Visit note: dancing robot for the toy house

The customer is a toy house that sells mainly to one large retail chain. The chain reopens the price every spring and wants fresh colours each season, so the look has to change without new moulds.

They need a remote-controlled dancing toy robot: a humanoid figure with claw hands, a light in the chest and songs. It drives forward and back, turns on the spot and strides as it dances. The child poses head, arms and claws. They must stay put, even with a 20 g toy hooked on a claw.

- Volume: 200,000 a year. Aim: 6.50 dollars ex works, without cells.
- Height 230 mm, which is printed on the pack. With its arms down it must stand in the chain's display carton, 100 mm deep inside.
- Mass 330 g with cells, for the freight rate.
- At least 0.12 m/s on tables and smooth indoor floors.
- 3 V from two AA cells (IEC LR6). They are reached only with a tool, no small piece comes loose on opening, and a cell put in the wrong way round does no harm.
- The handset is bought separately. It sends infrared at 38 kHz.
- Hair and fingers must stay out of the gears.
- A child's handling: 0.45 N·m twist at neck and wrists; 20 N on an arm or a leg, or sideways on a foot; 70 N pull on the head or a claw; 50 N from a hand pressing down on the back of the head. The chain tests to ISO 8124-1 and IEC 62115.

We mould plastics and assemble toys by hand. Our presses run one colour at a time, and the line has screwdrivers, glue and soldering irons but no welding.

# The design

**1. What the brief asks of the structure**

The hardest load on the legs is the 20 N sideways push on a foot. It acts about 87 mm below the hips, so the hip above it sees 20 × 87 = 1,740 N·mm. A hand on the head sends 50 N down through both legs. The drive needs little force but two independent sides, because the toy turns on the spot.

**2. Power the feet only**

Motors in the hips would make the dance livelier. Each costs 17.5 g before its gears, and both mass and price are tight. One motor with a crank could swing both legs, but it can't turn the toy. So each foot gets one motor, two wheels and a free toe roller. Both feet together give travel, and opposed they give a spin. Pulsed in turn, they swing the legs. Head, arms and claws are set by hand.

**3. Legs that stride with flat soles**

On a plain hip hinge, a 10° swing would tilt the sole and lift one end of the 59.8 mm wheelbase by 10 mm. Instead, leg shell and inner link form a parallelogram with pivots 12 mm apart and 67.5 mm long, so the soles stay flat.

- Both legs hang on one 4 mm shaft of hardened 23MnB4. If it takes the whole side push, the stress is 1,740 / 6.28 = 277 MPa; a 3 mm shaft would see 656 MPa. A 3 mm shaft carries both links. It passes through arc slots in the thighs, whose ends stop the hips at ±10°.
- A spring in a window of each link centres the leg both ways. At the stop it is squeezed 12 × sin 10° = 2.1 mm further and, with 0.7 N of preload and 0.74 N/mm, gives about 2.2 N. Two springs return 2 × 2.2 × 12 = 53 N·mm; the leaning body pulls with about 2.4 × 67.5 × sin 10° = 28 N·mm.
- To reach the stop, a sole needs (27 − 14) / 67.5 = 0.19 N, or about 0.22 N with friction. I estimate that the toy slews from 0.25 N.

**4. A drive that fits a foot**

A size-130 motor across the foot would take 36.5 mm with its shaft, out of some 38 mm inside. It lies lengthwise instead, and its pinion drives a crown wheel.

- Stages of 9:36, 9:36 and 11:33 make 48:1. At 6,000 rpm the axle turns at 125 rpm, and 24 mm tyres give 0.157 m/s.
- A last stage of 9:27 has the same ratio, but its 9 mm centre distance would drive the 36-tooth wheel, of 9.3 mm radius, into the axle. With 11:33 the wheel passes the axle's collar by 0.18 mm.
- Running torque is 0.4 mN·m × 48 × 0.6 = 0.012 N·m, or 1 N at the tyres of a foot. Stalled, it would be 3.3 N. Half the toy's weight is 1.8 N, so the tyres slip first.
- Acetal gears run against PA6 ones. A closed case with 1.1 mm walls keeps hair out. The same case, gears, axle and wheels serve both feet.

**5. Joints that hold a pose**

Neck, shoulders and wrists share one design: a 10 mm hollow peg with a 14 mm flange, trapped between two shells. A rubber ring squeezed from 1.5 to 1.2 mm gives the friction. Ratchets would hold too, but they click and wear.

A raised arm with the 20 g toy needs about 0.02 N·m; I expect 0.09 N·m from the ring. A lug meets fixed stops. At 0.45 N·m it carries about 50 N, some 5 MPa on its flank.

**6. Cells, board and sound**

The feet are full of motor, and a cell in each thigh would displace link and spring. The cells stand side by side in the back, behind a door with a hook below and an M2.5 screw above. A clip keeps the screw in the door. Each plus plate lies 0.6 mm behind moulded shoulders: a plus pip reaches it, a flat minus end doesn't.

The 40 × 36 mm board stands in the chest, with lamps behind a translucent lens. A 38 kHz receiver looks out through the waist. The 27 mm speaker sits in the head, with its leads through the hollow neck. A slide switch breaks the plus lead, and a resettable fuse follows it on the board. The board steps up 3.3 V for the controller, so that sagging cells don't reset it.

The fuse alone doesn't guard the motors. Both stalled draw 1.2 A, or about 1.4 A with speaker and board, below its 1.5 A trip, and a child who holds the wheels could overheat them. So the board must sense each motor's current across a 0.1 ohm resistor, which isn't in the model yet. Once a motor has drawn over 0.3 A, half its stall current, for 1 s in any 5 s, the controller is to switch it off for 10 s. The seconds are to be added up, so that the short pulses of a dance count too.

Supply, speaker and motors have different plug series. Each motor's pair runs down the leg through a fork that keeps it off the link.

**7. Colours without new moulds**

Our presses run one colour, so colour means separate pieces. Visor, crown, mouth guard, shoulder caps and chest lens are moulded in their colours. Forehead plate, ear caps, waist panel, belt boss and claws are sprayed silver. A new season needs new pellets or paint, not steel.

**8. How the pieces are made**

- **Shells, trim, battery door, pelvis block, links, wheels, gear cases: moulded ABS.** It takes glue, paint and self-tapping screws. Polystyrene is cheaper but brittle for snaps and falls; polypropylene takes neither glue nor paint well. Shells are mostly 1.4 mm thick, split on one flat seam and drafted 0.5 to 1.5°; all but the claws have a stepped lip. Edges where the mould halves shut lean 3°.
- **Chest lens:** moulded polycarbonate.
- **Gears and toe rollers:** moulded acetal or PA6. **Tyres:** moulded TPE, stretched on.
- **Shafts and axles:** cold-formed from wire. The axle's ends are thinner, so the wheels' knurls pass gear and bearings untouched.
- **Battery contacts:** stamped brass, nickel plated. **Springs:** coiled wire. **Main board:** FR4.
- **Bought:** motors, speaker, receiver, switch, connectors, cells, pins, rings, clips, insert and screws. All 31 shell, case and board screws are 2.3 × 8.

**9. Order of assembly**

1. Press pinion on motor and output gear on axle. Lay pins, gears, axle and motor in the case lid, close the case, and press on wheels with tyres.
2. Close each foot round roller, drive and link.
3. Close each leg round foot and spring.
4. Put the link shaft in the pelvis block, a leg on each end, then the hip shaft, its clip and the hip covers.
5. Close claws, arms and head.
6. Fit insert, contacts, switch and board to the rear torso. Lay in legs, head and arms, and plug in the leads.
7. Close the front torso, drop in the shoulder caps, screw up from behind, and fit the mouth guard.
8. Put in the cells and close the door.

For service, the torso opens with six screws, but the glued mouth guard hangs in front of the collar and has to be prised off first. A blade frees a hip cover and bares the hip shaft's end.

**10. Check against the brief**

- **Height 230 mm:** met; the crown's top is at 228.4 + 1.6 = 230 mm.
- **Carton, 100 mm deep:** met; the feet are the longest part, about 94 mm.
- **330 g:** missed. I estimate 376 g: head 30, torso 98, cells 46, arms 52, legs 46, feet 104. Two motors and steel shafts are the price of turning and of surviving the side push. Before we cut moulds, the toy house must accept 376 g and what it does to the freight rate, or thinner shells must shed 46 g and still survive a child's handling. The leg springs must then be softened too, because a toy 12% lighter slews from about 0.22 N, which a full swing already takes. The model still has the 376 g toy's shells and leg springs.
- **0.12 m/s:** 0.157 m/s at the motor's rated speed; to be tested on worn cells.
- **Pose with 20 g:** to be tested; the ring's friction is an estimate.
- **Cells:** met for tool access, the captive screw and reversal.
- **Handset:** met; the receiver is tuned to 38 kHz.
- **Gears out of reach:** the case is closed; to be tested at the wheel openings.
- **A child's handling, ISO 8124-1 and IEC 62115:** to be tested. Glued claws and trim need watching, and so does the slim link. A hand on the head can put 25 N on it, and it then leans on ledges in the leg.
- **New colours:** met.
- **Price:** not costed. Parts, labour and moulds at 200,000 a year must be added up against the 6.50 dollars before we cut steel. Only two motors, ABS, one main screw size, and drives, links and claws common to both sides serve it.

Known weak spots: the stride has only 0.03 N between full swing and slewing, so it is to be tested on several floors. Moves are timed without position sensors and will drift. The two motor plugs are alike; swapped, they reverse the turns. With both motors stalled the fuse may not open, so they depend on a switch-off that the board still lacks. On worn cells a stalled motor can stay below 0.3 A and would then be left on; at 3 / 0.6 = 5 ohm it heats with at most 0.3² × 5 = 0.45 W, against 1.8 W on fresh cells. The switch-off must be added to the board's circuit and program, and tested before release with the wheels held, on fresh and on worn cells.

design.py (build123d, millimetres) builds the pieces and their assembly, and ends with product, the parts list, where each made piece names the folder of its shop programs. Its other words: bodies: what moves as one, the first standing still; joins: how the copies of a body hold; joints: a tree, each at 0 in the pose drawn; stops: copies that meet at the end of a range; loops: pins that close a linkage; couples: gears, screws, belts and cables; rolls: how it runs on the floor; springs: their two ends; cables: drawn only; order: each copy with the way it comes from, and how far; show: about six seconds of the product at work; along: threaded on before the wire is fixed; yearly: how many are made in a year; spec: the ratings, loads, sizes and flows of such a product; drives: what moves each axis; tools: tool points with their payload. Part 1 of 3:

FILE: design.py
"""Remote-controlled dancing toy robot: moulded ABS shells, a geared motor in each foot, two AA cells in the back.

The infrared handset is a controller in a case of its own, and is left out.
"""

import functools
import math
from itertools import accumulate, pairwise
from typing import NamedTuple

from build123d import *


# Every shell lies on its seam, the plane XY, with Y upward in the robot, and rises along Z: the way its mould opens.
FRONT = OUTER = UP = 1
REAR = INNER = DOWN = -1


class Form(NamedTuple):
    """A smooth body. A rib runs on the seam from (x, y) to (x, y), and stands so high above and so deep below it.
    full: 0.55 is a quarter ellipse, 0.9 nearly square (start and end of a rib above, then below);
    prow: the slope of a crease along the upper crest; tips: how much thicker its end walls are;
    inner: the ribs of its room, where they are drawn by hand."""
    ribs: tuple
    full: tuple
    prow: float = 0
    tips: float = 1
    inner: tuple = ()


def centred(*rows):
    """Level ribs from rows of (y, half width, above, below)."""
    return tuple((-half, y, half, y, up, down) for y, half, up, down in rows)


def stacked(*rows):
    """Level ribs from rows of (y, from x, to x, above, below)."""
    return tuple((start, y, end, y, up, down) for y, start, end, up, down in rows)


def abreast(*rows):
    """Upright ribs from rows of (x, from y, to y, above, below)."""
    return tuple((x, start, x, end, up, down) for x, start, end, up, down in rows)


def flipped(outline):
    """An outline's corners are tuples; a list between two corners holds the points of a curve."""
    return [flipped(p) if isinstance(p, list) else (-p[0], p[1]) for p in outline[::-1]]


def both(*half):
    """A symmetric outline from its right half."""
    return [*half, *flipped([p for p in half if isinstance(p, list) or p[0]])]


def pair(*outline):
    return [list(outline), flipped(outline)]


def oblong(x0, x1, y0, y1):
    return [(x0, y0), (x1, y0), (x1, y1), (x0, y1)]


def polar(centre, radius, angle):
    return centre[0] + radius * math.cos(math.radians(angle)), centre[1] + radius * math.sin(math.radians(angle))


# Moulding
WALL, RIB, STOUT_RIB, DRAFT, LEAN, PIN_DRAFT, FINE = 1.4, 1, 1.2, 1, 1.5, 0.6, 0.05
CORNER, ROOT, SHUT_LEAN = WALL / 2, 0.4, 3  # radii of inside corners and at the roots of ribs; the lean of an edge where the mould's halves shut
LIP_LAND, LIP_HIGH, PLAY = 0.65, 0.9, 0.1  # stepped lip at the seams
LINE_WIDE, LINE_DEEP = 0.6, 0.35
TRIM, PEG, PEG_LONG, BACK_CUT = 1.3, 2.4, 4, -0.45  # pegs behind the trim, and edges cut back where they would be feathers
PEG_SLOT = 0.6  # where two pegs lie far apart, one hole is a slot, longer by this
SCREW, SCREW_LONG, PILOT, CLEAR, BOSS, WELL, WELL_WALL = 2.3, 8, 1.8, 2.5, 4.6, 4.9, 1

NECK_Z, NECK_TURN = 179, 25
SHOULDER_AT, SHOULDER_DROOP, SHOULDER_TURN = (50, 156), 25, 90
ARM_POSE = {"left": -14, "right": 20}
WRIST_AT, WRIST_SPLAY, WRIST_TURN = (71.3, 97.5), 16, 90
LEG_X, HIP_Z, HIP_Y, HIP_SWING = 30.5, 95, 12, 10
LINK_Y, ANKLE_Z = 0, 27.5
NECK = Pos(0, NECK_Z) * Rot(0, 0, 180)
SHOULDER = Pos(*SHOULDER_AT) * Rot(0, 0, 90 - SHOULDER_DROOP)
WRIST = Pos(*WRIST_AT) * Rot(0, 0, WRIST_SPLAY)

# Friction joint of neck, shoulders and wrists, measured inward from its face
SPIGOT, SPIGOT_BORE, SHOULDER_BORE, SPIGOT_LONG, JOINT_GAP = 10, 4.5, 2, 9, 0.3
FLANGE, FLANGE_AT, LUG_REACH, LUG_WIDE = 14, (2, 3.6), 10.5, 9.6
RING_BORE, RING_CORD, RING_AT, RING_GROOVE, RING_SEAT = 8, 1.5, 6.7, 2.1, 10.4
SEAT_WIDE, SEAT_THICK = 15.5, 2.2

# Head
FACE = Form(centred((170, 14.5, 21, 12), (176, 18, 25.5, 16), (182, 20.3, 28, 20), (188, 21.2, 28.8, 23), (200, 21.2, 32, 25), (209, 20.6, 28.6, 23.8), (215, 17.5, 23, 20.5)), (0.5, 0.5, 0.6, 0.6), prow=0.55)
HELMET = Form(centred((197, 22.6, 35, 26.5), (207, 23, 33.8, 27), (213, 24.2, 29.5, 25), (219.5, 19, 21, 19.5), (223, 14.5, 13, 13), (224.4, 9, 7, 7)), (0.48, 0.48, 0.66, 0.66), prow=0.38)
CREST = Form(abreast((-16, 187, 220.5, 25, 21), (-9, 183, 225.8, 32.5, 25.8), (0, 181, 228.4, 37.3, 27.8), (9, 183, 225.8, 32.5, 25.8), (16, 187, 220.5, 25, 21)), (0.5, 0.46, 0.58, 0.58))
FACE_EDGE = oblong(-26, 26, NECK_Z + 0.6, 219)
HELMET_EDGE = {FRONT: both((0, 200.6), (16.5, 205.5), (20, 206.3), (22, 208.6), (28, 208.6), (28, 230)), REAR: both((0, 208.6), (28, 208.6), (28, 230))}
CREST_EDGE = {FRONT: both((0, 200.3), (5.5, 203.2), (7.4, 209.5), (11, 216.3), (12.6, 224.5), (12.6, 234)), REAR: both((0, 208.2), (9, 208.2), (12.6, 224.5), (12.6, 234))}
RAIL_TOP, RAIL_RISE = [(13.6, 224.5), (13.6, 235), (10, 235), (9.6, 224)], 1.5
RAIL_EDGE = {FRONT: both((0, 199.8), (6.4, 202.8), (8.6, 209.5), (12, 216.3), *RAIL_TOP, (7.6, 217.7), (5.2, 211.3), (0, 209.2)), REAR: both((0, 207.8), (10, 207.8), *RAIL_TOP, (7, 211.5), (0, 211.5))}
CHEEKS = pair((13.7, 180.2), (13.9, 189.6), (16.2, 195), (17.8, 194.6), (19, 184), (16.8, 180.2))
VISOR_SLITS = pair((14, 195.6), (15.1, 195.6), (15.8, 200.3), (14.7, 200.3))
VISOR_EDGE = both((0, 185.6), (11.5, 189.9), (14.6, 195.3), (13.8, 195.3), (14.6, 200.6), (15.7, 200.6), (16.1, 203.8), (15.3, 204.6), (6.6, 201.9), (0, 199))
VISOR_FACET = both((0, 186.2), (11.1, 190.4), (13, 194.6), (14, 202.2), (10.5, 201.4), (0, 195.8))
MOUTH_EDGE = both((0, 171.8), (11.8, 178.9), (13.1, 183), (12.7, 188.3), (11.7, 189.4), (0, 185.1))
MOUTH_FACET = both((0, 173.6), (10.8, 179.9), (12, 183.2), (11.5, 187.3), (0, 181.3))
FOREHEAD_EDGE = both((0, 210), (4.6, 211.9), (7, 218), (8.2, 221.5), (7.3, 222.4), [(3.5, 222.7)], (0, 222.7))
CROWN_HALF, CROWN_LONG, CROWN_AHEAD, CROWN_THICK = 9.3, 13.5, 4, 1.6
VISOR_PEGS, MOUTH_PEGS, FOREHEAD_PEGS, CROWN_PEGS = [(-7, 194), (7, 194)], [(-8, 184.5), (8, 184.5)], [(0, 213.5), (0, 218.5)], (-4, 4)
EAR_Z, EAR_X, EAR, EAR_FLAT, EAR_CAP, EAR_CROWN, EAR_STEM, EAR_FLANGE = 196.5, 26, 28, 18, 15.5, 2.3, 4, 8
HEAD_SCREWS = [(-14.2, 186.4), (14.2, 186.4)]
SPEAKER, SPEAKER_Z, SPEAKER_FACE, SPEAKER_RIM, MAGNET, SPEAKER_DEEP = 27, 200.5, 13, 2, 14, 5.5
GRILLE_Z, GRILLE_HOLE, GRILLE_PITCH = 199, 1.8, 3.8

# Torso
CHEST = Form(centred((127, 26.7, 19.5, 16.3), (133, 30.3, 22.7, 19), (138, 32.8, 24.5, 20.3), (144, 34.3, 25.3, 21), (156, 34.3, 25, 21.3), (165, 34, 22.3, 20.5), (172, 33.7, 18, 18.5), (178, 33, 12.8, 14.5), (182, 30.5, 6, 8)), (0.66, 0.66, 0.75, 0.75))
WAIST = Form(centred((109, 25, 16, 16), (120, 26.6, 17, 16), (136, 26.9, 17.3, 16)), (0.64, 0.64, 0.72, 0.72))
BELT = Form(centred((97, 27, 16, 19), (108, 30.5, 19, 19.5), (114, 31.6, 20.3, 19.5), (123, 31, 19.6, 19)), (0.6, 0.6, 0.72, 0.72))
PELVIS = Form(centred((79, 17.6, 7.5, 17), (86, 18, 11.5, 21), (93, 18.1, 13.5, 22), (113, 18.1, 14.5, 18)), (0.85, 0.85, 0.92, 0.92))
APRON = Form(centred((79, 13, 8, 9), (84, 15, 14.5, 9), (92, 17, 19, 9), (102, 19, 22.5, 9), (112, 19, 24, 9), (123, 19, 22.5, 9)), (0.75,) * 4)
PAD = Form(abreast((24, 145, 171.5, 10.5, 10.5), (29, 144.2, 175, 13.3, 13.3), (35, 143.6, 178.4, 16, 16), (42, 143.3, 181, 19, 19), (48, 143, 182.4, 20, 20.6), (57, 143, 182.2, 17, 20), (63, 145, 179.3, 13, 17), (67.3, 149, 173.5, 8.5, 12.5), (69.6, 153, 166, 4, 6.5)), (0.6, 0.58, 0.6, 0.58))
CHEST_SIDE = [(38, 128.5), (38, 186), (23.5, 186), (22.3, NECK_Z), (0, NECK_Z)]
CHEST_EDGE = {FRONT: both((0, 131.6), (8.5, 131.6), (15, 129.7), (23, 128.5), *CHEST_SIDE), REAR: both((0, 128.5), *CHEST_SIDE)}
PELVIS_EDGE = both((0, 80.9), (6.3, 81.2), (10, 82.2), (21, 87), (21, 118))
BELT_EDGE = both((0, 99.5), (18, 101.2), (30, 109.5), (35, 113), (35, 121), (21, 121), (19, 117.4), (0, 116.6))
BELT_RAILS = pair((11, 107), (19, 104), (30.5, 111.5), (34, 114), (34, 117.5), (29, 117), (11, 112))
APRON_EDGE = both((0, 80.6), (6, 80.9), (8.8, 85.3), (10.8, 98.5), (11.6, 109.4), (10.3, 113.3), (10.9, 117.6), (9.6, 119.9), (0, 120.4))
APRON_FACET = both((0, 111.6), (4.8, 111.4), (9, 117.4), (8.4, 118.9), (0, 119.3))
YOKE = both((0, 130), [(7, 131.4), (13, 137), (18.3, 145), (22.3, 157), (26.7, 171)], (28.3, 185), (23.9, 185), (22.7, 178.4), (17, 178.4), [(13.1, 171)], (6.6, 163.4), (4.6, 165.1), (0, 165.3))
BIB = both((0, 134.4), [(3.5, 134.6), (8.2, 135.8), (14.6, 141.3), (18.6, 152), (20.2, 162.4)], (21.6, 177), (17.5, 177), [(13.9, 170.6)], (7, 162.3), (4.2, 164.3), (0, 164.5))
YOKE_RISE, BIB_RISE = 0.8, 1.5
RIB_PLATES = pair((20.2, 137.3), (27.5, 133.9), (31, 136), (32.5, 140), (23.5, 141.6))
RIB_BANDS = pair((14.3, 134.5), (25, 130.8), (29.3, 132.5), (17.3, 136.8))
LENS_EDGE = both((0, 138.3), [(4, 138.45), (8.8, 139.4), (13.7, 144), (16.1, 151.7)], (17.1, 162.7), (15.1, 164.8), [(12, 162.4), (7.2, 159.8), (3, 158.85)], (0, 158.7))
BIB_ROOM = both((0, 135.4), (8, 136.8), (14, 142), (17.8, 152), (19, 162), (0, 162))
LENS_WINDOW = both((0, 141), [(7, 141.8), (10.5, 146)], (11, 156), (0, 155.5))
LENS_PEGS, LENS_THICK = [(-13.8, 157.5), (13.8, 157.5)], 1.5
PANEL_EDGE = both((0, 120.9), (10.3, 120.4), (11.6, 117.8), (18.4, 118), (20.4, 121.6), (23.7, 122), (23.8, 128), (15, 129.3), (8.3, 131.2), [(4.2, 129.8)], (0, 129.3))
PANEL_LINES = pair((6.5, 119.5), (7.1, 119.5), (7.2, 121.9), (10.8, 123.2), (11, 128.6), (7, 131.8), (6.6, 131.3), (10.4, 128.3), (10.2, 123.6), (6.6, 122.3))
PANEL_PEGS, EYE_Z, EYE = [(-14.5, 124), (14.5, 124)], 124.2, 3.7
# Infrared receiver in a Minicast case: it hangs head down on bent leads, with its lens in the eye
RECEIVER_SIZE, RECEIVER_LENS, RECEIVER_HEAD, RECEIVER_SEAT = (5, 7, 2.8), 4, 2.5, 15.9
RECEIVER_PITCH, RECEIVER_LEAD, RECEIVER_BEND, RECEIVER_SPACER = 2.54, 0.5, 6, (7.6, 2.5, 2.5)
BUCKLE_EDGE = both((0, 92), (4, 93.3), [(6.2, 98.7)], (6.8, 104.5), (4.5, 110.1), (0, 110.6))
BUCKLE_RIDGE, BUCKLE_PEGS = both((0, 92.9), (3.3, 94), (4.7, 104), (3.6, 109.3), (0, 109.7)), [(0, 97.5), (0, 106)]
ARM_ARCH = [(36, 137), (51.7, 161), [(56, 162.35)], (63.9, 159.6), (75, 157.6), (75, 137)]
PAD_RIM = [(36, 141), (37.5, 148), (43, 160), (46.5, 164.6), (56.6, 169.2), (63.8, 179.3), (65.2, 178.2), (58.3, 167.6), [(64, 163.8)], (74, 162.5), (74, 141)]
PAD_PANEL = [(35.6, 150.5), (41, 160.5), (41, 163.6), (35.6, 164.3)]
CAP_EDGE = [(34.8, 167.8), (44.2, 167.6), (45.8, 165.6), (56, 170.2), (63.2, 180.3), (63.5, 200), (33.9, 200)]
CAP_FACET = [(35.8, 13.8), (44, 18.3), (51, 16.8), (56.8, 7)]  # the facet's front half, from above
CAP_PEG_X, CAP_SCREW, CAP_TAB, CAP_TAB_THICK = 54, (39, 164.6), (35.7, 42.3, 161.6, 185), 1.5
CAP_SCREWS = [(s * CAP_SCREW[0], CAP_SCREW[1]) for s in (-1, 1)]
TORSO_SCREWS = [(s * x, y) for x, y in ((25, 136), (10.5, 106)) for s in (-1, 1)]

# Battery box for two IEC LR6 (AA) cells, door, switch and board
CELL, CELL_LONG, CELL_X, CELL_DEEP = 14.3, 50.3, 7.5, 16.4
BAY_HALF, BAY_FROM, BAY_TO, BAY_FLOOR, PACK_FACE = 15, 114, 169.6, 9, 24
PACK_EDGE = both((0, 100), (14.5, 100), (19.5, 112), (19.5, 171), (12, 178), (0, 178))
DOOR_EDGE, DOOR_SCREW = both((0, 110.5), (15, 110.5), (17, 112.5), (17, 171), (10.5, 177.5), (0, 177.5)), (0, 173.2)
DOOR_RIBS, DOOR_RIB_SPAN, DOOR_KERB = [(-14.1, 3.2), (0, 4.2), (14.1, 3.2)], (117, 165), (17.2, 18.4, 113, 170)
DOOR_THREAD, DOOR_SCREW_LONG, DOOR_SCREW_HEAD, DOOR_WAIST, DOOR_WAIST_LONG = 2.5, 8, 5, 1.9, 3.5
DOOR_CLIP, CLIP_ROOM, INSERT, INSERT_LONG = (DOOR_WAIST, 4.5, 0.5), (5, 1.2), 3.5, 4  # clip: groove, outside, thickness
HOOK_WIDE, HOOK_THICK, HOOK_SLOT, HOOK_REACH = 12, 1.6, (107.4, 112.2), 2.5
STRIP, PLATE_WIDE, PLATE_HIGH, BRIDGE_WIDE, TAB_WIDE, TAB_SLOT, TAB_BENT = 0.4, 6, 13, 2.7, 3, 1, 3
POLE_RECESS = 0.6  # a plus plate lies so far behind its shoulders: the pip, 1 high at least, reaches it, a flat minus end does not
CELL_SPRING, CELL_SPRING_WIRE, CONTACT_CORNER = 4.8, 0.45, 0.3
CELL_SPRING_LONG = BAY_TO - BAY_FROM - CELL_LONG - 2 * STRIP
SWITCH_AT, SWITCH_PAD, SWITCH_FACE, SWITCH_SEAT, SWITCH_PITCH, SWITCH_TRAVEL, KNOB = (25.5, 154), (11, 25), 21, 14.4, 15, 3, 3
BOARD_SIZE, BOARD_CORNER, BOARD_AT, BOARD_SEAT, BOARD_HOLE = (40, 36, 1.2), 1.5, (0, 138), 2, 2.5
BOARD_SCREWS = [(-12, -14), (12, -14), (0, 2)]
# Supply, speaker and motors each have a series of two-pole plug of their own, so that no lead fits where it does harm.
JST = {"EH": (2.5, (7.5, 3.8, 6)), "ZH": (1.5, (4.5, 3.5, 4.5)), "PH": (2, (5.9, 4.5, 6))}  # pitch, and the header's size
SOCKETS = {"supply": (14.7, 14.5), "speaker": (-15, 14.5), "left": (15.5, 1), "right": (-15.5, 1)}
SERIES = {"supply": "EH", "speaker": "ZH", "left": "PH", "right": "PH"}

# Pelvis block, the two steel shafts that legs and links hang on, and the moulded pivots of the foot
PIVOT, PIVOT_HOLE, PIVOT_SLEEVE, ANKLE_BOSS = 5, 5.2, 7.6, 8.4
HIP_SHAFT, HIP_HEAD, HIP_CLIP, HIP_SLEEVE, HIP_COLLAR, HIP_SHAFT_END = 4, (7, 1.4), (3.2, 7, 0.6), 7, 4.6, 1.4
LINK_SHAFT, LINK_SHAFT_LONG, SHAFT_CHAMFER = 3, 64, 0.3
BLOCK_HALF, BLOCK_Y, BLOCK_Z, BLOCK_COLLAR, BLOCK_WINDOW = 18.2, (-3.5, 16.2), (88.5, 100.5), 0.25, (-10, 10, 1, 10)
BLOCK_END, BLOCK_SIDE, BLOCK_CORNER = 2.6, 1.8, 2
WIRE_WAY, WIRE_AT, WIRE_SLOT, WIRE_FORK, WIRE = 3.4, (7, 90), (5.9, 6.6), (8, 62.5), 0.9
PLUG_WAY, PLUG_WAY_AT, PLUG_WAY_ARC = 5.2, polar((HIP_Y, HIP_Z), 7.1, 225), 14
LINK_THICK, LINK_WIDE, LINK_GAP = 2.4, 4.4, 1.4
STOP_PAD, STOP_PAD_FROM = (5.6, 11), 8.8  # it doubles the thigh's wall at the hip's stops
SPRING, SPRING_WIRE, SPRING_Y, SPRING_Z, SPRING_LONG = 4.4, 0.4, 3, 52, 12

# Arm and claw; the forearm and the claw are measured from the wrist
UPPER_ARM = Form(((45.9, 146.3, 54.6, 165.1, 10, 10), (46.8, 144.4, 56.6, 164.7, 10.1, 10.1), (47.1, 143.5, 61.3, 162, 10.1, 10.1), (47.5, 142.3, 64.4, 155, 9.8, 9.8), (48.1, 140, 64.6, 147.5, 9.3, 9.3), (50.8, 130, 68, 135, 9.4, 9.4)), (0.53,) * 4)
FOREARM = Form(centred((3.5, 18, 19, 19), (12, 17.9, 18.9, 18.9), (21, 16.8, 17.7, 17.7), (32, 14, 14.8, 14.8), (41, 11.2, 11.8, 11.8)), (0.58,) * 4)
CUFF = Form(centred((0, 17, 18, 18), (3.3, 19.6, 20.8, 20.8), (9.4, 20.5, 21.6, 21.6)), (0.58,) * 4)
ELBOW_FIN = Form(stacked((30, 5, 14.8, 10, 10), (42, 6, 12.3, 6.5, 6.5), (51.5, 6.5, 10.3, 2.5, 2.5)), (0.7,) * 4)
GAUNTLET, GAUNTLET_RISE = [(-22, 7), (22, 7), (22, 44), (7.5, 44), [(6, 33), (0, 26.8), (-7.5, 29)], (-11, 37), (-11.5, 44), (-22, 44)], 1.2
GAUNTLET_ROOM = oblong(-24, 24, 5, 26)
GAUNTLET_LINE = [(2.6, 18), (3.2, 18.3), (-0.6, 28), (-1.2, 27.7)]
FLASH, FLASH_RISE = [(1.5, 8), (11.5, 8), (13.3, 17), (20, 25), (15, 37), (10.3, 35), (10, 26), (7.5, 19.3), (2.3, 18.3), (0, 12)], 2.1
ARM_SCREWS = [(56, 148), (64.5, 116)]
CLAW = Form(((-9.2, -19.7, -11, -19.9, 1.8, 1.8), (-7.7, -18.2, -13, -18.5, 4.5, 4.5), (-7.2, -15.5, -15.2, -15.5, 6.5, 6.5), (-7.6, -11.5, -16.6, -10.5, 8, 8), (-6.6, -8.5, -14, -3.5, 10.5, 10.5),
             (-3.5, -7.3, -4, -1.2, 13, 13), (-0.5, -8.5, 8, -2.3, 13.3, 13.3), (0.8, -11.5, 14.4, -10, 13.3, 13.3), (0, -15, 13.3, -20, 12.8, 12.8), (-2.8, -18.3, 5, -27, 11.5, 11.5),
             (-5.6, -20.4, -3.5, -28.3, 9.3, 9.3), (-7.7, -22.3, -6.8, -27.5, 6.3, 6.3), (-8.7, -24, -8.4, -25.9, 2.6, 2.6)), (0.6,) * 4, tips=3)
PALM = Form(stacked((-18, -15.5, 15, 12, 12), (-11, -17.2, 16, 13.6, 13.6), (-5, -16.9, 15.8, 13.6, 13.6), (-JOINT_GAP, -15.3, 15.2, 13, 13)), (0.62,) * 4)
PALM_EDGE = [(-20, 3), (-20, -8), (-13, -7.7), [(-4, -5.8), (4, -8.4)], (9, -14.5), (20, -15), (20, 3)]
HAND_PLATE, THUMB_PLATE = [(1.5, -1), (19, -1), (19, -14.2), (9.5, -13.6), (6.5, -7)], [(-19, -1), (-9, -1), (-12, -4), (-19, -4.8)]
KNUCKLE_PAD = [(11, -5.3), (19, -5), (19, -10.3), (11, -10), (10, -7.6)]
CLAW_PINS, CLAW_PIN = [(-11.7, -8), (6.5, -19)], 2

# Leg and foot: X runs from toe to heel
THIGH = Form(stacked((78, -5.8, 19.5, 10.2, 11.3), (84, -6.6, 20.3, 11.2, 11.9), (96, -7, 20.8, 11.6, 11.9), (101, -4.8, 19.3, 9.6, 9.2), (104.6, 0.5, 16.5, 6.5, 4.8), (106.6, 5.5, 13, 3.4, 2.6)), (0.75, 0.75, 0.94, 0.86))
KNEE = Form(stacked((56, -4.4, 19, 10.6, 11.8), (70, -4.3, 18.6, 9.8, 11), (83, -4.4, 18.4, 9.4, 10.4)), (0.75,) * 4)
SHIN = Form(stacked((8, -23, 45, 28.8, 21.3), (24, -20.5, 42, 28, 20.5), (34, -16.5, 37, 26.6, 19.6), (42, -12.8, 32, 23.5, 19), (50, -8.3, 27, 19.3, 18), (62, -5.2, 21.3, 13, 15.2), (66, -2.5, 17.5, 8.8, 10)), (0.72, 0.8, 0.8, 0.82))
HEM = {OUTER: [(-30, 0), (-30, 37), (-19, 33.4), [(-10.5, 26.9)], (1.1, 17.2), (9.6, 10.5), (23.6, 10.5), (31.7, 26.5), (38, 33), (52, 33), (52, 0)],
       INNER: [(-30, 0), (-30, 37), (-19, 33.5), [(-13.4, 29.1)], (-6.7, 20.8), (2.7, 10.5), (21.5, 10.8), (31.5, 26.6), (38, 33), (52, 33), (52, 0)]}
BAND = {OUTER: [(-28, 15), (-28, 43), (-13, 39.6), [(-7, 35.6)], (0, 28.6), (2, 15)], INNER: [(-28, 15), (-28, 40), (-14.5, 35.8), [(-10, 32.6)], (-5.5, 28.9), (-6, 15)]}
BAND_TAB, BAND_RISE = {OUTER: [(0, 44.4), (5.5, 44.2), (7.5, 39), (7.5, 29), (0, 29)], INNER: [(0, 44.4), (9, 44.1), (11, 36), (11.3, 25), (0, 25)]}, 0.9
SHIN_PLATE = {OUTER: [(-14, 53.5), (-6.5, 51.8), [(-4.5, 46)], (-2.5, 37), (1.5, 45), (2.5, 60.5), (-14, 60.5)], INNER: [(-14, 53.5), (-6.5, 51.8), [(-3.5, 46.5)], (3, 41.5), (5, 51), (3, 60.5), (-14, 60.5)]}
KNEE_CAP, KNEE_CAP_RISE = [(0, 76.4), (6.3, 76.1), (9.6, 62), (8, 59.6), (0, 59.3)], 2.3
SHIN_SPIKE = ((48.7, -10.4, 2.3), (51, -11.2, 3), (60.5, -10.7, 5), (66.3, -9, 2.5))  # height, ridge, half width
SHIN_RIDGE, SHIN_LINE = [(4.5, 61), (10.5, 61), (19, 37.3), (9.5, 37.3)], [(-4.5, 28.3), (27, 28.3)]
LOUVRES, LOUVRE_PITCH, LOUVRE = 6, 3.6, (9, 20, 15.5, 17.6)
KNEE_AT, KNEE_DISC, KNEE_DISC_FACE, THIGH_LINE = (6.8, 71.3), 12.5, {OUTER: 12.3, INNER: 15.6}, 84.3
KNEE_RING = (2.4, 3.4, 0.4)  # the groove in a knee disc: radii and depth
COVER_Z, COVER_SEAT, COVER_PEGS = (87, 102.4), 3.1, [(2.5, 91.3), (2.5, 97.7)]
CATCH_SPAN, CATCH_THICK, CATCH_BARB, CATCH_CREST = (6, 12), 1.2, 0.5, COVER_SEAT - WALL - PLAY
LEG_SCREWS = [(-9.6, 38.6), (12.6, 80.6), (24, 43.5)]
FOOT = Form(stacked((1.5, -43.3, 48.5, 23.3, 17.4), (10, -43.2, 48.5, 23.6, 17.6), (17, -40.3, 47.8, 23, 17.2), (22, -34.9, 44.6, 21.4, 15.7), (25.3, -26, 39.5, 19.2, 13.9), (26.8, -11.5, 36.7, 17.8, 13), (30.5, -4.7, 31.6, 15.3, 11.5), (34, 0, 27, 13, 9.5)), (0.68, 0.95, 0.78, 0.95),
            inner=stacked((2.9, -41.9, 47.1, 21.9, 16), (10, -41.8, 47.1, 22.2, 16.2), (16.4, -39, 46.4, 21.6, 15.8), (21, -34.1, 43.7, 20.3, 14.6), (24, -25.6, 38.8, 18.4, 13), (25.4, -11, 36.2, 17.1, 12.1), (29.4, -4, 30.9, 14.3, 10.4), (32.6, 0.4, 26.5, 12.2, 8.6)))
TOE_CAP = [(-50, 2.6), (-50, 17.6), (-37, 17.4), (-34, 18.6), (-28, 17), (-24, 16.3), (-20, 13.3), (-6, 12.3), (-1, 2.6)]
TOE_CAP_RISE, TOE_ROOM = 0.6, [(-50, 2.6), (-50, 17), (-30, 16.8), (-20, 12.8), (-6, 11.8), (-2, 2.6)]
WELT, TOE_LINE = [(-51, 2.3), (-51, 5.2), (-3, 5.2), (-2, 2.3)], [(-50, 13.4), (-34, 13), (-23, 10.3)]
HEEL_CAP = [(38, 2.6), (37, 13), (42, 14), (54, 14), (54, 2.6)]
FOOT_SCREWS = [(-39.2, 6.3), (44, 15.5)]

# Foot drive, 48 to 1
MODULE, BACKLASH, SHIFT = 0.5, 0.04, 0.35
PINION, CROWN, SPUR, LAST_PINION, OUTPUT = 9, 36, 36, 11, 33
SHAFT, SHAFT_HOLE, SHAFT_GRIP, PIN_LONG, AXLE_LONG, AXLE_CHAMFER, HUB = 2, 2.1, 1.94, 14, 26, 0.3, 4.4
AXLE, AXLE_COLLAR, AXLE_HUB, PIN_SOCKET, MOTOR_PINCH = 2.5, (3, 1), 5, 1.92, 0.04
WHEEL, WHEEL_RIM, WHEEL_WIDE, WHEEL_AT, WHEEL_GRIP, TYRE_WIDE, TYRE_SEAT, TYRE_BORE = 24, 20.6, 4.7, 8.3, 1.97, 3.5, 3.8, 19.9
DRIVE_OFFSET, AXLE_AT, MOTOR_Z = 2.5, (28, WHEEL / 2), 13.3
SPUR_AT = polar(AXLE_AT, MODULE * (LAST_PINION + OUTPUT) / 2, 132)
CROWN_AT = (SPUR_AT[0] - math.sqrt((MODULE * (PINION + SPUR) / 2) ** 2 - (SPUR_AT[1] - MOTOR_Z) ** 2), MOTOR_Z)
MOTOR_EDGE = 0.5
MOTOR_Y, MOTOR_ROUND, MOTOR_FLATS, MOTOR_LONG, MOTOR_NOSE, MOTOR_TAIL, MOTOR_SHAFT = CROWN_AT[0] - 13, 20, 15, 25, 6, 10, 9.5  # size 130
CROWN_RADII, CROWN_TIPS, CROWN_ROOTS, CROWN_FACES = (8.7, 9.8), (0.37, 0.22), (0.9, 1.4), (-1.9, -3, -4.1)
CROWN_PAD_AT, CROWN_PAD_GAP = (CROWN_AT[0] - 9.3, MOTOR_Z), 0.05
PINION_AT, PINION_LONG = 2.2, 4
SPUR_FACES, OUTPUT_FACE, GEAR_END, HUB_FACE = (-1.2, 1.3), 2, 4.6, 4.8
CASE_HALF, CASE_WALL, CASE_EARS, CASE_PIN, THROAT_HALF, THROAT_DEEP = 8, 1.1, [(41, 9), (6.9, 27)], 3, 7.2, 5.8
CASE_PINS = [(*CROWN_AT, CASE_HALF), (MOTOR_Y - 9, MOTOR_Z, MOTOR_ROUND / 2 + PLAY + CASE_WALL)]
ROLLER, ROLLER_WIDE, ROLLER_Y = 7.5, 8, -31.8


# ---------------------------------------------------------------- Shapes that many pieces share


def slope(angle):
    return math.tan(math.radians(angle))


def bearing(a, b):
    return math.degrees(math.atan2(b[1] - a[1], b[0] - a[0]))


@functools.cache
def course(ribs):
    """Ribs at fine, even steps on curves that never overshoot the given ones."""
    steps = [max(math.dist(p[:2], q[:2]), math.dist(p[2:4], q[2:4]), abs(p[4] - q[4]), abs(p[5] - q[5])) for p, q in pairwise(ribs)]
    rates = [[(v - u) / h for u, v in zip(p, q)] for (p, q), h in zip(pairwise(ribs), steps)]
    slopes = [rates[0], *([2 * u * v / (u + v) if u * v > 0 else 0 for u, v in zip(p, q)] for p, q in pairwise(rates)), rates[-1]]
    fine = []
    for k, h in enumerate(steps):
        for t in (n / round(h / FINE) for n in range(round(h / FINE))):
            fine.append([(1 + 2 * t) * (1 - t) ** 2 * a + t * (1 - t) ** 2 * h * p + t * t * (3 - 2 * t) * b + t * t * (t - 1) * h * q for a, b, p, q in zip(*ribs[k:k + 2], *slopes[k:k + 2])])
    return [*fine, ribs[-1]]


def seen_from(rib, x, y):
    """A point on the seam, measured from a rib's start: along the rib, and square to it."""
    dx, dy, long = rib[2] - rib[0], rib[3] - rib[1], math.dist(rib[:2], rib[2:4])
    return ((x - rib[0]) * dx + (y - rib[1]) * dy) / long, ((y - rib[1]) * dx - (x - rib[0]) * dy) / long


def apart(rib, other):
    return seen_from(rib, (other[0] + other[2]) / 2, (other[1] + other[3]) / 2)[1]


def rolled(grow, rail):
    """Where a ball of that radius stops, outside or inside a rail of (outward, aside) points."""
    sign = math.copysign(1, grow)
    return sign * max(sign * out + math.sqrt(max(grow ** 2 - aside ** 2, 0)) for out, aside in rail if abs(aside) <= abs(grow) + 0.0001)


def arches(form, side, grow, sunk):
    """A form's sections, closer toward its ends. Each is two curves, from the ends of a rib to the crest."""
    ribs = form.ribs
    if form.inner and grow < 0:
        ribs, grow = tuple(tuple(a + (a - b) * grow / WALL for a, b in zip(*both_ribs)) for both_ribs in zip(ribs, form.inner)), 0
    fine, trim, reach = course(ribs), max(-grow, 0) * form.tips, round(12 * abs(grow) / FINE)
    first = next(k for k, rib in enumerate(fine) if abs(apart(fine[0], rib)) >= trim)
    last = next(k for k in range(len(fine) - 1, 0, -1) if abs(apart(fine[-1], fine[k])) >= trim)
    count, column, sections = 3 * len(ribs) + 3 if form.inner else min(3 * len(ribs) - 2, max(21, 2 * len(ribs))), 4 + (side == DOWN), []
    for place in (-math.cos(math.pi * n / (count - 1)) for n in range(count)):
        k = round(first + (last - first) * (place + 1) / 2)
        rib, near = fine[k], fine[max(k - reach, 0):k + reach + 1]
        start, across = Vector(*rib[:2]), (Vector(*rib[2:4]) - Vector(*rib[:2])).normalized()
        along = Vector(-across.Y, across.X) * math.copysign(1, apart(fine[0], fine[5]))
        feet = [start + across * rolled(way * grow, (seen_from(rib, *other[i:i + 2]) for other in near)) for i, way in ((0, -1), (2, 1))]
        high = rolled(grow, ((other[column], apart(rib, other)) for other in near))
        shift, up, crest = along * max(grow, 0) * place ** 5, Vector(0, 0, side) - along * slope(LEAN) * place * (sunk > 0), (feet[0] + feet[1]) / 2
        sections.append([])
        for foot, full in zip(feet, form.full[:2] if side == UP else form.full[2:]):
            half, rise = crest - foot, full * (high + sunk)
            poles = [(foot, -sunk), (foot + half.normalized() * slope(LEAN) * rise, rise - sunk), (crest - half * full, high - form.prow * (side == UP) * full * half.length), (crest, high)]
            sections[-1].append(Edge.make_bezier(*(p + shift + up * h for p, h in poles)))
    return sections


@functools.cache
def lofted(form, side, grow, floor):
    """One half of a form, lofted through its ribs and grown all round, with a little to trim off underneath."""
    return Solid.make_loft([Wire([a, b.reversed(), Edge.make_line(b @ 0, a @ 0)]) for a, b in arches(form, side, grow, floor + 0.2)])


@functools.cache
def body(form, side, grow=0, floor=0):
    """One half of a form, grown all round. It stands on the seam, or floor beyond it."""
    return beyond(lofted(form, side, grow, floor), side, -floor)


def whole(form, grow=0):
    """Both halves of a form in one."""
    return Solid.make_loft([Wire(upper + lower) for upper, lower in zip(arches(form, UP, grow, 0), arches(form, DOWN, grow, 0))])


def beyond(shape, side, level=0):
    """What lies beyond a level, counted from the seam toward the side."""
    return max(shape.split(Plane.XY.offset(side * level), Keep.ALL), key=lambda part: max(side * (edge @ 0.5).Z for edge in part.edges()))


def height(shape, side, x, y):
    """How far a shape stands from the seam at that place."""
    return max((side * p.Z for p, _ in shape.find_intersection_points(Axis((x, y, 0), (0, 0, 1)))), default=0)


def prism(outline, side=UP, low=-4, high=46, draft=DRAFT, grow=0, level=0, on=None, rise=0, bevel=0):
    """An outline, true at level, drawn along the pull; it narrows by the draft, or widens if that is negative.
    "on" is the shape that it meets: with a bevel."""
    marked = [(q, isinstance(p, tuple)) for p in outline for q in (p if isinstance(p, list) else [p])]
    points, corners = [Vector(*q) for q, _ in marked], [k for k, (_, corner) in enumerate(marked) if corner]
    runs = [[k % len(points) for k in range(i, j + 1)] for i, j in pairwise([*corners, corners[0] + len(points)])]
    turn = math.copysign(1, sum(p.cross(q).Z for p, q in pairwise(points + points[:1])))
    normals = [Vector((q - p).Y, -(q - p).X).normalized() * turn for p, q in pairwise(points + points[:1])]
    blunt = [1 + normals[k - 1].dot(n) for k, n in enumerate(normals)]
    mitres = [(normals[k - 1] + n) / max(blunt[k], 0.3) for k, n in enumerate(normals)]
    levels = [height(on, side, p.X, p.Y) if on else level for p in points]
    level = sum(levels) / len(levels)

    def ring(offset, heights):
        return [p + m * (grow + offset - slope(draft) * (h - level)) + Vector(0, 0, side * h) for p, m, h in zip(points, mitres, heights)]

    def wire(offset, heights):
        spots = ring(offset, heights)
        lengths = lambda run: [0, *accumulate((points[i] - points[j]).length for i, j in pairwise(run))]
        return Wire([Edge.make_spline([spots[k] for k in run], parameters=lengths(run)) if len(run) > 2 else Edge.make_line(*(spots[k] for k in run)) for run in runs])

    if not bevel and len(corners) == len(points) and min(blunt) >= 0.3:  # all its faces are flat
        under, over = ring(0, [low] * len(points)), ring(0, [high] * len(points))
        sides = [(under[k - 1], under[k], over[k], over[k - 1]) for k in corners]
        return Solid(Shell([Face(Wire.make_polygon(spots)) for spots in (under, over, *sides)]))
    flanks = [wire(bevel, [h - 1 for h in levels]), wire(-bevel, [h + rise + 1.5 for h in levels])] if bevel else []
    return Solid.make_loft([wire(bevel, [low] * len(points)), *flanks, wire(-bevel, [high] * len(points))], ruled=True)


def patch(form, side, outline, grow=0, floor=0):
    """The part of a form that lies within an outline, grown all round."""
    return lofted(form, side, grow, floor) & prism(outline, side, -floor, grow=grow, level=10)


def relief(form, side, outline, rise, bevel=0):
    """A plate that stands proud of a form."""
    return body(form, side, rise) & prism(outline, side, draft=0.7, on=body(form, side), rise=rise, bevel=bevel)


def lining(form, side, outline, rise, grow, floor):
    """Inside a shell, the room that follows a raised plate outward and keeps the wall even."""
    return [lofted(form, side, rise + grow, floor) & prism(outline, side, -floor, grow=grow, level=10)] if grow < 0 else []


def sinking(form, side, outline, depth=LINE_DEEP, rise=0, low=-1):
    """The tool that sinks an outline into a form, or into a plate that stands proud of it by rise."""
    return prism(outline, side, low=low, draft=-PIN_DRAFT, level=2) - body(form, side, rise - depth, 2)


def stroke(*path):
    """The outline of a panel line."""
    return [(x, y - LINE_WIDE / 2) for x, y in path] + [(x, y + LINE_WIDE / 2) for x, y in path[::-1]]


def sideways(outline, side, start, end):
    """An outline of (height, y), drawn along X."""
    return Solid.extrude(Face(Wire.make_polygon([(start, y, side * (h or -1)) for h, y in outline])), (end - start, 0, 0))


def post(at, d, side, low, high=46, draft=0):
    """A round post or hole along the pull, d across at low; with draft it widens toward high."""
    plane = Plane((*at, side * low), z_dir=(0, 0, side * math.copysign(1, high - low)))
    long = abs(high - low)
    return Solid.make_cone(d / 2, d / 2 + long * slope(draft), long, plane) if draft else Solid.make_cylinder(d / 2, long, plane)


def wall_rib(x0, x1, y0, y1, side, low=0):
    """A rib that stands from the wall down to low."""
    return prism(oblong(x0, x1, y0, y1), side, low, draft=-PIN_DRAFT, level=low)


def turned(profile, side=0):
    """A profile of (radius, y) turned about Y: all round, or the half on one side of the seam."""
    face = Face(Wire.make_polygon(profile))
    return Solid.revolve(face, 180, Axis((0, 0, 0), (0, -side, 0))) if side else Solid.revolve(face.rotate(Axis.Y, 90), 360, Axis.Y)


def rod(d, start, end):
    return turned([(0, start), (d / 2, start), (d / 2, end), (0, end)]).rotate(Axis.Y, 37)


def spun(profile, at=(0, 0), side=UP):
    """A profile of (radius, height) turned about the pull."""
    return Pos(*at) * Solid.revolve(Face(Wire.make_polygon([(r, 0, side * h) for r, h in profile])), 360, Axis.Z)


def twins(*shapes):
    """Shapes and their mirror images across the robot's middle."""
    return [s for shape in shapes for s in (shape, shape.mirror(Plane.YZ))]


def united(shapes):
    first, *rest = [solid for shape in shapes for solid in shape.solids()]
    return first.fuse(*rest) if rest else first


def rounded(shape, side, where=lambda middle: True, radius=CORNER):
    """A body with a radius on the edges that rise from its base toward the side; where picks them by their middles."""
    solid = shape.solid()
    base = min(side * corner.Z for corner in solid.vertices())
    return solid.fillet(radius, [edge for edge in solid.edges() if side * (edge @ 0.5).Z > base + PLAY and where(edge @ 0.5)])


def level_edges(shape, side, level, where=lambda middle: True):
    """The edges that lie flat at a level; where picks them by their middles."""
    return [edge for edge in shape.edges() if all(abs(side * (edge @ t).Z - level) < 0.001 for t in (0.5, 0, 1)) and where(edge @ 0.5)]


def sole(skin, side, inset):
    """A shell's outline on the seam, set in."""
    first, *rest = [face for shape in skin(side, -inset) for face in shape.faces().filter_by(Plane.XY) if abs(face.center().Z) < 0.001]
    return first.fuse(*rest) if rest else first


def shelled(shape, room, side, level=0):
    """A shape less a room that lies wholly within it and opens at that level: the skins of both, and the rim between them."""
    inside = room.cut(prism(oblong(-100, 100, -50, 250), side, level - 5, level, draft=0)).faces()
    flat = lambda face: face.geom_type == GeomType.PLANE and len(level_edges(face, side, level)) == len(face.edges())
    (seam,), mouths = shape.faces().filter_by(flat), inside.filter_by(flat)
    rim = [Face(seam.outer_wire(), [mouth.outer_wire() for mouth in mouths]), *(Face(boss) for mouth in mouths for boss in mouth.inner_wires())]
    return Solid(Shell([*(face for face in shape.faces() + inside if face not in (seam, *mouths)), *rim]))


def hollow_out(shell, skin, side, rooms, keep, plain=()):
    """Gives a shell its wall and its stepped lip: a rebate above, a tongue below.
    rooms: its inside; keep: bosses and ribs; plain: where the wall stays whole, without a lip."""
    room = united(rooms).cut(*keep)
    if side == UP:
        rebate = sole(skin, side, LIP_LAND).cut(sole(skin, side, WALL + 0.7), *plain)
        room = room.fuse(*(Pos(0, 0, -0.5) * Solid.extrude(face, (0, 0, 0.5 + LIP_HIGH + PLAY)) for face in rebate.faces()))
        add(shelled(shell.part, room, side), mode=Mode.REPLACE)
    else:
        add(Solid.extrude(sole(skin, side, LIP_LAND + PLAY).face(), (0, 0, LIP_HIGH)))
        add(shelled(shell.part, room, side, -LIP_HIGH), mode=Mode.REPLACE)
        if plain:
            add([beyond(zone, UP) for zone in plain], mode=Mode.SUBTRACT)


def bosses(spots, side):
    """Screw bosses in the upper shell, and the wells that take the heads in the lower one."""
    return [post(at, BOSS if side == UP else WELL + 2 * WELL_WALL, side, 0, draft=PIN_DRAFT) for at in spots]


def screw_holes(spots, side, rooms=(), seat=0):
    """Pilot holes, cored down to the wall, or counterbores from outside."""
    if side == DOWN:
        return [spun([(0, seat - 2), (CLEAR / 2, seat - 2), (CLEAR / 2, seat + WALL), (WELL / 2, seat + WALL), (WELL / 2 + 0.4, seat + 38), (0, seat + 38)], at, side) for at in spots]
    return [pilot_hole(at, side, -seat, min(max(height(room, side, *at) for room in rooms) - 1, 18)) for at in spots]


def pilot_hole(at, side, mouth, end, d=PILOT):
    """A blind hole with a lead-in and draft, d across at 4 from its mouth."""
    way, radius = math.copysign(0.4, end - mouth), lambda depth: d / 2 + (4 - depth) * slope(PIN_DRAFT)
    return spun([(0, mouth - way), (d / 2 + 0.3, mouth - way), (d / 2 + 0.3, mouth), (radius(0.4), mouth + way), (radius(abs(end - mouth)), end), (0, end)], at, side)


def shaft_hole(d, low, high, lead=0.2):
    """A bore with a lead-in at each end."""
    r = d / 2
    return spun([(0, low), (r + lead, low), (r, low + lead), (r, high - lead), (r + lead, high), (0, high)])


def peg_holes(form, spots):
    return [post(at, PEG + 2 * PLAY, UP, height(body(form, UP), UP, *at) - PEG_LONG - 0.5, draft=-PIN_DRAFT) for at in spots]


def peg_hole_and_slot(form, spots):
    """For two pegs side by side: the hole locates the trim, and the slot takes up what the two mouldings shrink apart."""
    with BuildSketch(Plane.XY.offset(height(body(form, UP), UP, *spots[1]) - PEG_LONG - 0.5)) as slot:
        with Locations(spots[1]):
            SlotCenterToCenter(PEG_SLOT, PEG + 2 * PLAY)
    return [*peg_holes(form, spots[:1]), Solid.extrude_taper(slot.sketch.face(), (0, 0, 3 * PEG_LONG), PIN_DRAFT)]


def backing(form, spots, rise=0):
    """The tool that leaves a piece of trim its back, with its pegs."""
    pegs = [spun([(0, tip), (PEG / 2 - 0.3, tip), (PEG / 2, tip + 0.3), (PEG / 2, 46), (0, 46)], at) for at in spots for tip in [height(body(form, UP), UP, *at) - PEG_LONG]]
    return body(form, UP, rise + PLAY, 0.1).cut(*pegs)

def spigot(side):
    """Half of a friction joint's peg: flange, stop lug, and the groove of the rubber ring."""
    r, (near, far), groove = SPIGOT / 2, FLANGE_AT, (RING_AT - RING_GROOVE / 2, RING_AT + RING_GROOVE / 2)
    profile = [(0, -1.2), (r, -1.2), (r, near), (FLANGE / 2, near + 0.05), (FLANGE / 2, far - 0.05), (r, far), (r, groove[0]), (RING_BORE / 2, groove[0]), (RING_BORE / 2, groove[1]),
               (r - 0.4, groove[1]), (r - 0.4, SPIGOT_LONG - 0.4), (r - 0.8, SPIGOT_LONG), (0, SPIGOT_LONG)]
    return [turned(profile, side), prism(oblong(SPIGOT_BORE / 2 + 0.4, LUG_REACH, near + 0.1, RING_AT - SEAT_THICK / 2 - 0.4), side, 0, LUG_WIDE / 2)]


def spigot_ribs(side, deep):
    """Two ribs behind the wall that a peg stands on."""
    return twins(wall_rib(SPIGOT / 2 - 2, SPIGOT / 2 - 2 + STOUT_RIB, -deep, -1, side))


def spigot_bore(d=SPIGOT_BORE):
    return rod(d, -3.5, SPIGOT_LONG + 1)


def journal_ribs(side, turn):
    """The rib that squeezes a friction joint's ring, and the stop that its lug meets at that angle."""
    near, far = [polar(polar((0, 0), r, turn), LUG_WIDE / 2 + 0.02, turn + 90) for r in (FLANGE / 2 + 0.4, LUG_REACH + 0.5)]
    back = min(near[0], far[0] - SEAT_THICK)
    stop = [near, far, (far[0] + 0.4, 40), (back - 0.4, 40), *([(back, near[1])] if back < near[0] else [])]
    return [wall_rib(-SEAT_WIDE / 2, SEAT_WIDE / 2, RING_AT - SEAT_THICK / 2, RING_AT + SEAT_THICK / 2, side),
            Solid.extrude(Face(Wire.make_polygon([(x, 1, side * h) for x, h in stop])), (0, RING_AT - 1, 0))]


def journal_bore():
    r = SPIGOT / 2 + PLAY
    return turned([(0, -1), (r, -1), (r, 3), (RING_SEAT / 2, 4), (RING_SEAT / 2, SPIGOT_LONG + 0.3), (0, SPIGOT_LONG + 0.3)]).rotate(Axis.Y, 37)


# ---------------------------------------------------------------- Head

EARS = Pos(0, EAR_Z) * Rot(0, 0, -90)


def ear_bulge(side, grow=0, floor=0):
    rim, flat, face = EAR / 2 + grow, EAR_FLAT / 2 + grow / 2, EAR_X + grow
    edges = [Edge.make_line((0, 15), (rim, 15)), Edge.make_line((rim, 15), (rim, face - 5)), Edge.make_tangent_arc((rim, face - 5), (0, 1), (flat, face - 0.3)),
             Edge.make_line((flat, face - 0.3), (0, face)), Edge.make_line((0, face), (0, 15))]
    return beyond(EARS * Solid.revolve(Face(Wire(edges)).rotate(Axis.Y, 90 * side), 360, Axis.Y), side, -floor)


def head_skin(side, grow=0, floor=0):
    return [patch(FACE, side, FACE_EDGE, grow, floor), patch(HELMET, side, HELMET_EDGE[side], grow, floor), patch(CREST, side, CREST_EDGE[side], grow, floor), *twins(ear_bulge(side, grow, floor))]


def head_room(side):
    """The floor, which carries the neck's peg, runs into the wall with a radius. So do the flanks of the beak, which takes a fall."""
    face, helmet, crest, *ears = head_skin(side, -WALL, WALL)
    return [rounded(face, side, lambda middle: middle.Y < NECK_Z + 3), helmet, rounded(crest, side) if side == FRONT else crest, *ears]


def crown_pegs(d):
    top = CREST.ribs[2][3]
    return [Pos(x, top) * rod(d, -PEG_LONG - d + PEG, 3) for x in CROWN_PEGS]


def head_notches():
    return [*twins(EARS * rod(EAR_STEM + 2 * PLAY, EAR_X - 3, EAR_X + 1)), *crown_pegs(PEG + PLAY), NECK * spigot_bore()]


def grille():
    spots = [(0, 0), *(polar((0, 0), ring * GRILLE_PITCH, k * 60 / ring) for ring in (1, 2) for k in range(6 * ring))]
    return [post((x, GRILLE_Z + y), GRILLE_HOLE + 0.2, REAR, SPEAKER_FACE, draft=-PIN_DRAFT) for x, y in spots]


def head_shell(side):
    """Ribs tie the screw bosses to the floor, which carries the neck's peg."""
    keep = [*bosses(HEAD_SCREWS, side), *(NECK * rib for rib in (*spigot_ribs(side, 5.5), wall_rib(-STOUT_RIB / 2, STOUT_RIB / 2, -4.5, -1, side, SPIGOT_BORE / 2 + 0.5)))]
    keep += [wall_rib(x - STOUT_RIB / 2, x + STOUT_RIB / 2, NECK_Z + 1, y - 1, side, LIP_HIGH + PLAY if side == FRONT else 0) for x, y in HEAD_SCREWS]
    if side == REAR:
        r, lip = SPEAKER / 2 + PLAY, SPEAKER_FACE - SPEAKER_RIM
        keep.append(spun([(r + 0.05, lip), (r + RIB, lip), (r + RIB + 0.4, 40), (r - 1.4, 40), (r - 1, SPEAKER_FACE), (r, SPEAKER_FACE)], (0, SPEAKER_Z), side))
    with BuildPart() as shell:
        add(head_skin(side))
        add(relief(CREST, side, RAIL_EDGE[side], RAIL_RISE))
        if side == FRONT:
            add([relief(FACE, side, cheek, 1.2, 0.4) for cheek in CHEEKS])
        add([NECK * shape for shape in spigot(side)])
        hollow_out(shell, head_skin, side, head_room(side), keep, plain=[NECK * prism(oblong(-SPIGOT, SPIGOT, -4, 1), FRONT, -1, 2, draft=-side * DRAFT, grow=PLAY * (side == REAR))])
        add(screw_holes(HEAD_SCREWS, side, [body(FACE, side, -WALL, WALL)]) + head_notches(), mode=Mode.SUBTRACT)
        add(peg_holes(FACE, VISOR_PEGS + MOUTH_PEGS) + peg_holes(CREST, FOREHEAD_PEGS) if side == FRONT else grille(), mode=Mode.SUBTRACT)
        if side == FRONT:
            add([prism(slit, side, 10, draft=PIN_DRAFT, level=20) for slit in VISOR_SLITS], mode=Mode.SUBTRACT)
    return shell.part


def make_head_front():
    return head_shell(FRONT)


def make_head_rear():
    return head_shell(REAR)


def trim(form, edge, pegs, thick, facet=None, proud=0, bevel=0):
    """A plate that follows a form, with a raised facet on its face and pegs on its back."""
    with BuildPart() as plate:
        add(relief(form, UP, edge, thick, bevel))
        if facet:
            add(body(form, UP, thick + proud) & prism(facet, draft=0.7, on=body(form, UP, thick), rise=proud, bevel=0.35))
        add(backing(form, pegs), mode=Mode.SUBTRACT)
    return plate.part


def make_visor():
    return trim(FACE, VISOR_EDGE, VISOR_PEGS, TRIM, VISOR_FACET, 0.5, BACK_CUT)


def make_mouth_guard():
    return trim(FACE, MOUTH_EDGE, MOUTH_PEGS, 2, MOUTH_FACET, 0.9)


def make_forehead_plate():
    return trim(CREST, FOREHEAD_EDGE, FOREHEAD_PEGS, TRIM, bevel=BACK_CUT)


def make_crown():
    with BuildPart() as crown:
        add(whole(CREST, CROWN_THICK))
        with BuildSketch(Plane.XZ.offset(-CREST.ribs[2][3] - 5)):
            with Locations((0, CROWN_AHEAD)):
                Ellipse(CROWN_HALF, CROWN_LONG)
        extrude(amount=15, mode=Mode.INTERSECT)
        add(whole(CREST, 2 * PLAY).cut(*crown_pegs(PEG)), mode=Mode.SUBTRACT)
    return crown.part


def make_ear_cap():
    rim, neck = EAR_CAP / 2, -WALL - 2 * PLAY
    with BuildPart() as cap:
        with BuildSketch():
            with BuildLine():
                Polyline((0, neck - STOUT_RIB), (EAR_FLANGE / 2, neck - STOUT_RIB + 0.1), (EAR_FLANGE / 2, neck - 0.1), (EAR_STEM / 2, neck), (EAR_STEM / 2, 0), (rim, 0.1), (rim, 0.9), (rim - 0.6, 1.4), (rim - 1.4, 1.2))
                TangentArc((0, EAR_CROWN), (rim - 1.4, 1.2), tangent=(1, -0.03))
                Line((0, EAR_CROWN), (0, neck - STOUT_RIB))
            make_face()
        revolve(axis=Axis.Y)
    return cap.part


# ---------------------------------------------------------------- Torso


def around(at, wide, high):
    return oblong(at[0] - wide / 2, at[0] + wide / 2, at[1] - high / 2, at[1] + high / 2)


def torso_skin(side, grow=0, floor=0):
    skin = [patch(CHEST, side, CHEST_EDGE[side], grow, floor), body(WAIST, side, grow, floor), patch(BELT, side, BELT_EDGE, grow, floor), patch(PELVIS, side, PELVIS_EDGE, grow, floor), *twins(body(PAD, side, grow, floor))]
    if side == FRONT:
        return [*skin, patch(APRON, side, APRON_EDGE, grow, floor), *lining(CHEST, side, BIB_ROOM, BIB_RISE, grow, floor)]
    return [*skin, prism(PACK_EDGE, side, 8, PACK_FACE + grow, grow=grow, level=PACK_FACE), prism(around(SWITCH_AT, *SWITCH_PAD), side, 8, SWITCH_FACE + grow, grow=grow, level=SWITCH_FACE)]


def torso_room(side):
    """The wall that an arm hangs in parts the armour's room in two. Its roots are rounded, like the corners of crotch, battery pack and switch pad."""
    chest, waist, belt, pelvis, armour, _, *more = torso_skin(side, -WALL, WALL)
    wall = SHOULDER * wall_rib(-20, 30, 0, WALL + PLAY, side)
    armour = rounded(armour.cut(wall), side, lambda middle: side * middle.Z > PLAY and wall.is_inside(middle, PLAY))
    if side == REAR:
        more = [rounded(room, side) for room in more]
    return [chest, waist, belt, rounded(pelvis, side, lambda middle: middle.Y < BLOCK_Z[0]), *twins(armour), *more]


def arm_pit(side, grow=0):
    """The face that an arm turns on, and the arch of the armour over it."""
    return prism(ARM_ARCH, side, draft=-SHUT_LEAN, grow=grow) & SHOULDER * prism(oblong(-30, 30, -40, 0), side, -5, 47, draft=-DRAFT, grow=grow)


def cap_peg(d):
    return Pos(CAP_PEG_X, PAD.ribs[3][3]) * rod(d, -PEG_LONG - d + PEG, 4)


def tab_half(y):
    """Half the thickness of a shoulder cap's tab, which tapers downward."""
    return CAP_TAB_THICK / 2 + slope(PIN_DRAFT) * (y - CAP_SCREW[1])


def tab_seat(side, grow=0):
    x0, x1, y0, y1 = CAP_TAB
    return sideways([(-2 * side, y0 - 0.8), (side * (tab_half(y0 - 0.8) + grow), y0 - 0.8), (side * (tab_half(y1) + grow), y1), (-2 * side, y1)], UP, x0 - 0.5 - grow, x1 + 0.5 + grow)


def tab_eye():
    return post(CAP_SCREW, CLEAR, UP, -CAP_TAB_THICK, 40, draft=PIN_DRAFT)


def bay(grow=0):
    return prism(oblong(-BAY_HALF, BAY_HALF, BAY_FROM, BAY_TO), REAR, BAY_FLOOR - grow, 40, draft=-0.5, grow=grow, level=BAY_FLOOR)


def block_notch(side, grow=0):
    deep = (-BLOCK_Y[0] if side == FRONT else BLOCK_Y[1]) + PLAY
    return prism(oblong(-BLOCK_HALF - 2, BLOCK_HALF + 2, *BLOCK_Z), side, -2, deep + grow, draft=SHUT_LEAN, grow=PLAY + grow, level=deep)


def tab_slots():
    ends = [(BAY_FROM, BAY_FROM + TAB_SLOT), (BAY_TO - TAB_SLOT, BAY_TO)]
    return [prism(oblong(x - TAB_WIDE / 2 - PLAY, x + TAB_WIDE / 2 + PLAY, *end), REAR, BAY_FLOOR - WALL - 1, BAY_FLOOR, draft=0) for x in (-CELL_X, CELL_X) for end in ends]


BOARD_POSTS = [(BOARD_AT[0] + x, BOARD_AT[1] + y) for x, y in BOARD_SCREWS]
SWITCH_POSTS = [(SWITCH_AT[0], SWITCH_AT[1] + s * SWITCH_PITCH / 2) for s in (-1, 1)]


def torso_shell(side, reliefs, keep, holes):
    """What the front and the rear share: shoulder armour, belt, bearings of neck and arms, and the pelvis block's seat."""
    rooms = torso_room(side)
    keep = [*keep, *bosses(TORSO_SCREWS + CAP_SCREWS, side), *(NECK * rib for rib in journal_ribs(side, NECK_TURN)), *twins(*(SHOULDER * rib for rib in journal_ribs(side, SHOULDER_TURN)))]
    with BuildPart() as shell:
        add(torso_skin(side))
        add([*twins(relief(PAD, side, PAD_RIM, 1, 0.4), relief(PAD, side, PAD_PANEL, 0.7, 0.4)), *(relief(BELT, side, rail, 0.7, 0.5) for rail in BELT_RAILS)])
        for plates in reliefs:
            add(plates)
        hollow_out(shell, torso_skin, side, rooms, keep)
        add([NECK * journal_bore(), *twins(arm_pit(side), SHOULDER * journal_bore(), cap_peg(PEG + 2 * PLAY), tab_seat(side)), block_notch(side)], mode=Mode.SUBTRACT)
        add([*screw_holes(TORSO_SCREWS, side, rooms), *screw_holes(CAP_SCREWS, side, rooms, -side * CAP_TAB_THICK / 2), *holes], mode=Mode.SUBTRACT)
    return shell.part


def receiver_outline(grow=0):
    wide, high, _ = RECEIVER_SIZE
    return oblong(-wide / 2 - grow, wide / 2 + grow, EYE_Z - RECEIVER_HEAD - grow, EYE_Z - RECEIVER_HEAD + high + grow)


def receiver_pocket():
    return prism(receiver_outline(2 * PLAY), FRONT, 10, RECEIVER_SEAT, draft=4, level=RECEIVER_SEAT)


def make_torso_front():
    """Two ribs lead the infrared receiver on to its seat behind the eye."""
    reliefs = [[relief(CHEST, FRONT, YOKE, YOKE_RISE, 0.4), relief(APRON, FRONT, APRON_FACET, 0.7, 0.4), *(relief(CHEST, FRONT, plate, 1, 0.4) for plate in RIB_PLATES)],
               [relief(CHEST, FRONT, BIB, BIB_RISE, 0.3), *(relief(CHEST, FRONT, band, 0.5) for band in RIB_BANDS)]]
    holes = [*peg_hole_and_slot(CHEST, LENS_PEGS), *peg_hole_and_slot(WAIST, PANEL_PEGS), *peg_holes(APRON, BUCKLE_PEGS)]
    guide = RECEIVER_SIZE[0] / 2 + PLAY
    with BuildPart() as shell:
        add(torso_shell(FRONT, reliefs, twins(wall_rib(guide, guide + WALL, EYE_Z - 2, EYE_Z + 3, FRONT, RECEIVER_SEAT - 4)), holes))
        add([prism(LENS_WINDOW, FRONT, 12, draft=-DRAFT, level=24), receiver_pocket(), post((0, EYE_Z), RECEIVER_LENS + 4 * PLAY, FRONT, 12, draft=-PIN_DRAFT)], mode=Mode.SUBTRACT)
    return shell.part
